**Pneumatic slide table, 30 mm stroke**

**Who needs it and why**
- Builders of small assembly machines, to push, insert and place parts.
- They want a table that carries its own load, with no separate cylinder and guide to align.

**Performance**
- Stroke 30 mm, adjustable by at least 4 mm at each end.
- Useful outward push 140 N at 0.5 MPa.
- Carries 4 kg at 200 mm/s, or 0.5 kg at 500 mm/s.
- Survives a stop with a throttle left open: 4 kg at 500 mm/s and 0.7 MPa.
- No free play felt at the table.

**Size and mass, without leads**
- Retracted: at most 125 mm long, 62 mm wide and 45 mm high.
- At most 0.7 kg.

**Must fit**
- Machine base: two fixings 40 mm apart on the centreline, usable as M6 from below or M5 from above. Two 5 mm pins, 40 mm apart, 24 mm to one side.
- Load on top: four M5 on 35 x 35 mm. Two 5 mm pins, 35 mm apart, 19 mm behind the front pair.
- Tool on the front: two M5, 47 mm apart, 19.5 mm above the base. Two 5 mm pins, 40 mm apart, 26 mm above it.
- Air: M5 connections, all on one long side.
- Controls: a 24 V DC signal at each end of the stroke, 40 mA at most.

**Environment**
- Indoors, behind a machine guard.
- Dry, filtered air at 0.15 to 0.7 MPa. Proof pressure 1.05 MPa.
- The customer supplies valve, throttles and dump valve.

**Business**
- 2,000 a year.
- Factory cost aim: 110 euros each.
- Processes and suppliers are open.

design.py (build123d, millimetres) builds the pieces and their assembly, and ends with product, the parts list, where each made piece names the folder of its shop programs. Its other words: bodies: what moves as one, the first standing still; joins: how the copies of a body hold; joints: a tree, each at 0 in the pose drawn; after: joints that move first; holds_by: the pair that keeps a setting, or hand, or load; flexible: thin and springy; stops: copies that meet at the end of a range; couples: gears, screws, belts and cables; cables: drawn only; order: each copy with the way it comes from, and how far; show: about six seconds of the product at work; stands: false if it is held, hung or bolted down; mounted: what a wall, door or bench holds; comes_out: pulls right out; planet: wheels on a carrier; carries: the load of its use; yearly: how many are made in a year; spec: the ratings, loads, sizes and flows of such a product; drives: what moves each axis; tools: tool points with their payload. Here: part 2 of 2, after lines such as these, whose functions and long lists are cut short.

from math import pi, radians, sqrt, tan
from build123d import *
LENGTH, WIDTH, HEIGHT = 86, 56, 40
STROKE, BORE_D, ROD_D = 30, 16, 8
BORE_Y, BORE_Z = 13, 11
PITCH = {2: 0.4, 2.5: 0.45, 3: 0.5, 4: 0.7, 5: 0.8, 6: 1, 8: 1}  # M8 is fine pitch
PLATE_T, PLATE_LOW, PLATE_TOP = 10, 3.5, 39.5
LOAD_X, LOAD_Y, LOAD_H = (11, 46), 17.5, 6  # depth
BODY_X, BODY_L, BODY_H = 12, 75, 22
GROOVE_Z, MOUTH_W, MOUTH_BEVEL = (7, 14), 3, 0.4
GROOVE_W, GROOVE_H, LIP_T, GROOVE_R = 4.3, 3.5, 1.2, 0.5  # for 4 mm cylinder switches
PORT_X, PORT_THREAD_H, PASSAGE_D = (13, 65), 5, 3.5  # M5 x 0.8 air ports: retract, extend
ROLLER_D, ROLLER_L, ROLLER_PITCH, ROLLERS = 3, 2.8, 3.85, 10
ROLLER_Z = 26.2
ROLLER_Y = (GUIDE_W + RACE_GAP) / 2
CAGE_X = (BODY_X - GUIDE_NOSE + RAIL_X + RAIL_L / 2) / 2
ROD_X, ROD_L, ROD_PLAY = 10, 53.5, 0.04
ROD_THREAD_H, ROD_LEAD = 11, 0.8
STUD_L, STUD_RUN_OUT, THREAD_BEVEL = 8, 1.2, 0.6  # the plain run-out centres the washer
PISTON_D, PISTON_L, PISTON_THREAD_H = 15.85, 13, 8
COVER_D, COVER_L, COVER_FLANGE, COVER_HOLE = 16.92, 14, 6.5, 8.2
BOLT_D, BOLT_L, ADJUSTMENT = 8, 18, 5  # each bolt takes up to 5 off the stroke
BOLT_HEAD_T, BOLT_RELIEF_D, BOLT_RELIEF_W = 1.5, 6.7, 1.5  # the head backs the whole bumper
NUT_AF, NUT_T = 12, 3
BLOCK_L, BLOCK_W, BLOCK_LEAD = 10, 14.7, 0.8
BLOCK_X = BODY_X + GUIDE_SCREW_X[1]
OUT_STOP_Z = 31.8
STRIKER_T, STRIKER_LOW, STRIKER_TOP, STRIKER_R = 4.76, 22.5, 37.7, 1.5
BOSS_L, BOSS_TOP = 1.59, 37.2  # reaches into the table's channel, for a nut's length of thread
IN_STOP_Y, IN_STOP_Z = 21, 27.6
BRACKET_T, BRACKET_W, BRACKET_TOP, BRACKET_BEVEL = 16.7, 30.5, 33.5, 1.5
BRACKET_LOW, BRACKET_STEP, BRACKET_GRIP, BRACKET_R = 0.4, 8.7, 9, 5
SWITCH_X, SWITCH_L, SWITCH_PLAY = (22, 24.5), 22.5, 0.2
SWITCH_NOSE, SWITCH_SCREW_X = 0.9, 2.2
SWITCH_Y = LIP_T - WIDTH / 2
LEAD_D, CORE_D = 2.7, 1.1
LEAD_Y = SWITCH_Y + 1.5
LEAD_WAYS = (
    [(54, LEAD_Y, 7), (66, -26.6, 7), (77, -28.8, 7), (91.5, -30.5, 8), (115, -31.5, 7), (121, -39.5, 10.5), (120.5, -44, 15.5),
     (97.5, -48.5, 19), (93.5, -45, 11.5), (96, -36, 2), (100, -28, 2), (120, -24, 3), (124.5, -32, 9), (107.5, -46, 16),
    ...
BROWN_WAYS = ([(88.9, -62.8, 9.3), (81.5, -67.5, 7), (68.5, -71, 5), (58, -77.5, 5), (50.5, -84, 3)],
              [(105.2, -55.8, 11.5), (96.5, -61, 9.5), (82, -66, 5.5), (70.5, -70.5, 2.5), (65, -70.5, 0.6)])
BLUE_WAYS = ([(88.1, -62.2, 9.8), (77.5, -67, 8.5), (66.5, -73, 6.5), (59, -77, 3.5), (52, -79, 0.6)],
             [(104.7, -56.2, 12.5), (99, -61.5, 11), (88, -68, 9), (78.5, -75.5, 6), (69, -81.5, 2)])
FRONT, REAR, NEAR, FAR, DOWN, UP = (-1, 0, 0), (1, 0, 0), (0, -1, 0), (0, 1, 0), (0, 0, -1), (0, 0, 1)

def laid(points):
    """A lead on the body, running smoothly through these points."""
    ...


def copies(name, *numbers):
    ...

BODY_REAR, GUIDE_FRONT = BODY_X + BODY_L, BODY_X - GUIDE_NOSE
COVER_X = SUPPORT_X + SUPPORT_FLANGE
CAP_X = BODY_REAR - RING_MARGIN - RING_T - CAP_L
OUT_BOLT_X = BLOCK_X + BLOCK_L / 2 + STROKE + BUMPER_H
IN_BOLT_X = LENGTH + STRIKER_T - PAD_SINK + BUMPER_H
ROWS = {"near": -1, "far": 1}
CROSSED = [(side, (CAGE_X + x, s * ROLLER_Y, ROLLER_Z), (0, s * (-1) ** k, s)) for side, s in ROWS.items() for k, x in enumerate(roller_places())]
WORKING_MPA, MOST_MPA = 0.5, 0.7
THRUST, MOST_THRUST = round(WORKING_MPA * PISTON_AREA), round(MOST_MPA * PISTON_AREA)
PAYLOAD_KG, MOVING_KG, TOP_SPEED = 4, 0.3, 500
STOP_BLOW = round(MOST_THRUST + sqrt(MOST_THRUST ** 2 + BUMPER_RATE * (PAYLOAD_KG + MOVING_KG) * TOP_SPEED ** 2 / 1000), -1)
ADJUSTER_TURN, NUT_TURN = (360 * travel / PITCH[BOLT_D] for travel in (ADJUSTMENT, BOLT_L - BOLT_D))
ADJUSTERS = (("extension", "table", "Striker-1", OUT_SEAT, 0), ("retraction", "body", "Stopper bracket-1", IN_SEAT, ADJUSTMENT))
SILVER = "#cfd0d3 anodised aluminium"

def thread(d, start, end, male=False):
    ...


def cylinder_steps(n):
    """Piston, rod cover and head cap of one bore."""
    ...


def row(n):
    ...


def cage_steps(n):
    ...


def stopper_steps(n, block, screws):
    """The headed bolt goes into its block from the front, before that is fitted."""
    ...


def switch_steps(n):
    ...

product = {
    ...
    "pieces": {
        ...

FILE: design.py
        "Rod": {"folder": "rod", "material": "stainless steel 303", "finish": "stainless steel",
                "threads": [thread(5, (0, 0, ROD_L + STUD_RUN_OUT), (0, 0, ROD_L + STUD_L), male=True), thread(5, (0, 0, 0), (0, 0, ROD_THREAD_H))]},
        "Piston": {"folder": "piston", "material": "aluminium 6061-T6", "finish": "aluminium", "threads": [thread(5, (0, 0, 0), (0, 0, PISTON_THREAD_H))]},
        "Rod cover": {"folder": "rod_cover", "material": "aluminium 6061-T6", "finish": SILVER},
        "Seal support": {"folder": "seal_support", "material": "brass C360", "finish": "nickel"},
        "Head cap": {"folder": "head_cap", "material": "acetal (POM)", "finish": "black plastic"},
        "Floating bushing": {"folder": "floating_bushing", "material": "stainless steel 303", "finish": "stainless steel"},
        "Stop block": {"folder": "stop_block", "material": "steel C45", "finish": "nickel"},
        "Striker": {"folder": "striker", "material": "structural steel S355", "finish": "nickel",
                    "threads": [thread(BOLT_D, (-BOSS_L, 0, OUT_STOP_Z), (STRIKER_T, 0, OUT_STOP_Z))]},
        "Stopper bracket": {"folder": "stopper_bracket", "material": "aluminium 6061-T6", "finish": SILVER,
                            "threads": [thread(BOLT_D, (BRACKET_STEP, IN_STOP_Y, IN_STOP_Z), (BRACKET_T, IN_STOP_Y, IN_STOP_Z))]},
        "Stopper bolt": {"folder": "stopper_bolt", "material": "stainless steel 303", "finish": "stainless steel",
                         "threads": [thread(BOLT_D, (0, 0, BOLT_HEAD_T + BOLT_RELIEF_W), (0, 0, BOLT_L), male=True)]},
        "Roller": {"bought": "cylindrical roller 3 x 2.8, hardened and lapped", "material": "bearing steel 100Cr6", "finish": "steel", "grams": 0.15},
        "Magnet": {"bought": "ring magnet 15 x 9 x 3, bonded NdFeB, magnetised along its axis", "finish": "dark grey plastic", "grams": 2},
        "Piston washer": {"bought": "wide washer DIN 9021, 5.3 x 15 x 1.2", "material": "stainless steel 304", "finish": "stainless steel", "grams": 1.5},
        "Piston seal": {"bought": "pneumatic piston seal 16 x 11 x 2.1 NBR", "material": "rubber NBR", "finish": "black rubber", "grams": 0.25},
        "Rod seal": {"bought": "U-cup rod seal 8 x 12 x 2.5 NBR", "material": "rubber NBR", "finish": "black rubber", "grams": 0.15},
        "O-ring": {"bought": "ORING 14x1.5", "material": "rubber NBR"},
        "Retaining ring": {"bought": "internal circlip DIN 472 17 x 1", "material": "spring steel", "finish": "blackened steel", "grams": 0.7, "flexible": True},
        "Rod bumper": {"bought": "polyurethane rubber bumper ring 7.5 x 13 x 2, 95 Shore A", "material": "TPU", "finish": "#b98a45 rubber", "grams": 0.2},
        "End bumper": {"bought": "polyurethane rubber push-in bumper 10 x 5, beaded stem 4, 95 Shore A", "material": "TPU", "finish": "#b98a45 rubber", "grams": 0.5},
        "Plate bumper": {"bought": "polyurethane rubber push-in bumper 10 x 5, beaded stem 6.5, 95 Shore A", "material": "TPU", "finish": "#b98a45 rubber", "grams": 0.6},
        "Switch": {"bought": "reed cylinder switch, two-wire, 24 V DC 40 mA, with lamp and lead", "material": "PBT-GF30", "finish": "#d9dad2 plastic",
                   "grams": 1, "threads": [thread(2, (SWITCH_SCREW_X, -SWITCH_NOSE, 0), (SWITCH_SCREW_X, GROOVE_H - SWITCH_PLAY, 0))]},
        "Switch screw": {"bought": "ISO4026 M2x4", "finish": "nickel"},
        "Guide front screw": {"bought": "ISO10642 M4x16", "finish": "nickel"},
        "Guide rear screw": {"bought": "ISO10642 M4x12", "finish": "nickel"},
        "Stop block screw": {"bought": "ISO4762 M4x20", "finish": "nickel"},
        "Rail screw": {"bought": "ISO4762 M4x12", "finish": "nickel"},
        "Preload screw": {"bought": "ISO4026 M4x4", "finish": "nickel"},
        "Roller stopper screw": {"bought": "ISO7380 M2.5x4", "finish": "nickel"},
        "Rod screw": {"bought": "ISO4762 M5x12", "finish": "nickel"},
        "Plate screw": {"bought": "ISO4762 M5x10", "finish": "nickel"},
        "Plate dowel": {"bought": "ISO2338 3x8"},
        "Striker screw": {"bought": "ISO10642 M3x10", "finish": "nickel"},
        "Bracket screw": {"bought": "ISO4762 M4x16", "finish": "nickel"},
        "Bracket dowel": {"bought": "ISO2338 3x8"},
        "Lock nut": {"bought": "thin lock nut for M8 x 1 shock absorbers, 12 across flats, 3 thick", "material": "steel C45", "finish": "nickel", "grams": 1.7,
                     "threads": [thread(BOLT_D, (0, 0, 0), (0, 0, NUT_T))]},
    },
    "bodies": {
        "body": ["Body-1"],
        "table": ["Table-1", "End plate-1", "Striker-1", "Magnet-1", "Plate bumper-1",
                  *copies("Preload screw", 1, 2, 3),
                  *[c for name in ("Rail screw", "Roller stopper", "Roller stopper screw") for c in copies(name, 1, 2, 3, 4)],
                  *[c for name in ("Side rail", "Rod", "Rod bumper", "Piston washer", "Piston", "Piston seal", "Floating bushing", "Rod screw",
                                   "Plate screw", "Plate dowel", "Striker screw") for c in copies(name, 1, 2)]],
        **{f"stopper {n}": [f"Stopper bolt-{n}", f"End bumper-{n}"] for n in (1, 2)},
        **{f"nut {n}": [f"Lock nut-{n}"] for n in (1, 2)},
        **{f"switch {n}": [f"Switch-{n}", f"Switch screw-{n}"] for n in (1, 2)},
        "near cage": ["Cage-1"],
        "far cage": ["Cage-2"],
        **{f"roller {n}": [f"Roller-{n}"] for n in range(1, 2 * ROLLERS + 1)},
    },
    # Thread locker is on both piston studs, the preload screws and every fixing screw; the adjusters and switch screws stay dry.
    "joins": [*[[f"Plate dowel-{n}", "Table-1", "press"] for n in (1, 2)], *[[f"Bracket dowel-{n}", "Body-1", "press"] for n in (1, 2)],
              *[[f"End bumper-{n}", f"Stopper bolt-{n}", "snap"] for n in (1, 2)], ["Plate bumper-1", "End plate-1", "snap"],
              *[[f"Rod bumper-{n}", f"Rod-{n}", "press"] for n in (1, 2)]],
    "joints": [
        {"name": "stroke", "type": "slide", "on": "body", "moves": "table", "at": [CAGE_X, 0, ROLLER_Z], "axis": FRONT, "range": [0, STROKE]},
        *[{"name": f"{side} row", "type": "slide", "on": "body", "moves": f"{side} cage", "at": [CAGE_X, s * ROLLER_Y, ROLLER_Z], "axis": FRONT,
           "range": [0, STROKE / 2]} for side, s in ROWS.items()],
        *[{"name": f"roller {n} turns", "type": "hinge", "on": f"{side} cage", "moves": f"roller {n}", "at": middle, "axis": axis}
          for n, (side, middle, axis) in enumerate(CROSSED, 1)],
        # Settings by hand: a nut is run back before its bolt is turned in, and a switch slides once its screw is slack.
        *[{"name": f"{end} stop", "type": "screw", "on": on, "moves": f"stopper {n}", "at": seat, "axis": FRONT, "pitch": PITCH[BOLT_D],
           "range": [0, ADJUSTER_TURN], "holds_by": [f"Lock nut-{n}", block], "after": {f"{end} lock": ADJUSTER_TURN, "stroke": clear}}
          for n, (end, on, block, seat, clear) in enumerate(ADJUSTERS, 1)],
        *[{"name": f"{end} lock", "type": "screw", "on": f"stopper {n}", "moves": f"nut {n}", "at": seat, "axis": REAR, "pitch": PITCH[BOLT_D],
           "range": [0, NUT_TURN], "comes_out": True}
          for n, (end, _, _, seat, _) in enumerate(ADJUSTERS, 1)],
        *[{"name": f"switch {n} setting", "type": "slide", "on": "body", "moves": f"switch {n}", "at": [x, SWITCH_Y, z], "axis": REAR,
           "range": [PLATE_T - x, BODY_REAR - x], "comes_out": True, "holds_by": [f"Switch screw-{n}", "Body-1"]}
          for n, (x, z) in enumerate(zip(SWITCH_X, GROOVE_Z), 1)],
    ],
    # The rollers roll between guide and rail, and so carry their cages half as far as the table.
    "couples": [
        *[{"follows": f"{side} row", "drive": "stroke", "ratio": 0.5, "between": [row(n)[0], f"Side rail-{n}"], "friction": True, "planet": True}
          for n, side in enumerate(ROWS, 1)],
        *[{"follows": f"roller {n} turns", "drive": "stroke", "ratio": 180 / (pi * ROLLER_D), "between": [f"Roller-{n}", "Centre guide-1"],
           "friction": True, "planet": True} for n in range(1, 2 * ROLLERS + 1)],
    ],
    # Each bolt's head lets it back off only 0.4. The rod bumpers and the plate's bumper are met 2.1 and 0.5 past the stroke's ends.
    # The extension adjuster takes the blow, close to the rollers' height; the rod bumpers only back it up, before the cages run out of room.
    "stops": [{"joint": "stroke", "at": 0, "between": ["Striker-1", "End bumper-2"]},
              {"joint": "stroke", "at": STROKE, "between": ["End bumper-1", "Stop block-1"]}],
    "drives": [{"joint": "stroke", "by": ["Body-1", "Piston-1"], "rated": THRUST, "peak": MOST_THRUST, "speed": TOP_SPEED, "brake": False}],
    "tools": [{"on": "Table-1", "at": [PLATE_T + sum(LOAD_X) / 2, 0, HEIGHT], "payload_kg": PAYLOAD_KG}],
    # Air: 0.15 to 0.7 MPa from the machine's 5/2 valve and meter-out throttles; the rear M5 port extends, the front one retracts.
    # Stop: the machine's dump valve vents both ports. The machine's guard covers the gaps that close at plate and stops.
    # 24 V DC, 40 mA at most for each switch, from the machine's controller: brown to plus, blue to a digital input.
    # Lower lead: Switch-1, table extended. Upper lead: Switch-2, which reports the retracted table once it is set one stroke back.
    "cables": [
        *[{"d": LEAD_D, "finish": "#cbc1c3 plastic", "through": laid([(x + SWITCH_L, LEAD_Y, z), *way])} for x, z, way in zip(SWITCH_X, GROOVE_Z, LEAD_WAYS)],
        *[{"d": CORE_D, "finish": "#8a5a2b plastic", "through": laid(way)} for way in BROWN_WAYS],
        *[{"d": CORE_D, "finish": "#1f4fb8 plastic", "through": laid(way)} for way in BLUE_WAYS],
    ],
    # The pistons go in from the front, so their seals touch no port or groove. A fixture holds the table at height while the cages go in.
    # The end plate ties the table's two sides before the preload spreads them; the rods are screwed on once the table runs true.
    "order": [
        {"put": ["Body-1"]},
        {"put": copies("Bracket dowel", 1, 2), "from": REAR, "travel": 8},
        *cylinder_steps(1), *cylinder_steps(2),
        {"group": "guide", "steps": [
            {"put": ["Centre guide-1"]},
            {"put": ["Guide stopper-1"], "from": FRONT, "travel": 8},
            {"put": copies("Roller stopper screw", 5, 6), "from": FRONT, "travel": 12}]},
        {"put": ["@guide"], "from": UP, "travel": 10},
        {"put": ["Stop block-1"], "from": UP, "travel": 10},
        {"put": ["Guide front screw-1", "Guide rear screw-1", "Stop block screw-1"], "from": UP, "travel": 28},
        {"group": "table", "steps": [
            {"put": ["Table-1"]},
            {"put": copies("Plate dowel", 1, 2), "from": FRONT, "travel": 8},
            {"put": copies("Side rail", 1, 2), "from": DOWN, "travel": 12},
            {"put": copies("Rail screw", 1, 2, 3, 4), "from": UP, "travel": 20},
            {"put": copies("Roller stopper", 1, 2), "from": FRONT, "travel": 15},
            {"put": copies("Roller stopper screw", 1, 2), "from": FRONT, "travel": 20}]},
        {"put": ["@table"], "from": UP, "travel": 20},
        *cage_steps(1), *cage_steps(2),
        {"group": "plate", "steps": [
            {"put": ["End plate-1"]},
            {"put": ["Plate bumper-1"], "from": REAR, "travel": 10},
            {"put": copies("Floating bushing", 1, 2), "from": DOWN, "travel": 18}]},
        {"put": ["@plate"], "from": FRONT, "travel": 10},
        {"put": copies("Plate screw", 1, 2), "from": FRONT, "travel": 20},
        {"put": copies("Preload screw", 1, 2, 3), "from": NEAR, "travel": 8},
        {"put": copies("Roller stopper", 3, 4), "from": REAR, "travel": 8},
        {"put": copies("Roller stopper screw", 3, 4), "from": REAR, "travel": 12},
        {"put": copies("Rod screw", 1, 2), "from": FRONT, "travel": 22},
        *stopper_steps(1, "Striker", "Striker screw"),
        *stopper_steps(2, "Stopper bracket", "Bracket screw"),
        *switch_steps(1), *switch_steps(2),
    ],
    "show": [{"move": {"stroke": to}, "seconds": seconds} for to, seconds in
             ((STROKE, 1.2), (STROKE, 0.5), (0, 1.2), (0, 0.5), (STROKE, 0.6), (STROKE, 0.7), (0, 0.6), (0, 0.7))],
    "carries": [{"on": ["Table-1"], "newtons": 10 * PAYLOAD_KG}],
    "stands": False,
    "mounted": ["Body-1"],
    "spec": {
        "grams": 600,
        "size": [None, WIDTH, HEIGHT],
        "volts": 24,
        "mates": [["Body-1", "M5"], ["Body-1", "M6"], ["Table-1", "M5"], ["Table-1", "holes 35"], ["End plate-1", "M5"]],
        "work": [{"drive": "stroke", "by": "fluid", "out": "stroke", "travel": STROKE, "newtons": 140, "rated": THRUST}],
        "loads": [{"in": "Body-1", "bar": 10.5}, {"joint": "stroke", "newtons": STOP_BLOW},
                  {"on": "Stop block-1", "newtons": STOP_BLOW, "way": FRONT, "at": [BLOCK_X + BLOCK_L / 2, 0, OUT_STOP_Z]},
                  {"on": "Stopper bolt-1", "newtons": STOP_BLOW, "way": REAR, "at": [OUT_BOLT_X, 0, OUT_STOP_Z]},
                  {"on": "Stopper bolt-2", "newtons": STOP_BLOW, "way": REAR, "at": [IN_BOLT_X, IN_STOP_Y, IN_STOP_Z]}],
        "flows": [{"of": "air", "bar": 10 * MOST_MPA, "in": [BODY_X + x, WIDTH / 2 - 1, BORE_Z], "out": [end, -BORE_Y - (BORE_D + ROD_D) / 4, BORE_Z]}
                  for x, end in zip(PORT_X, (COVER_X + COVER_L + 1, CAP_X - 1))],
    },
}
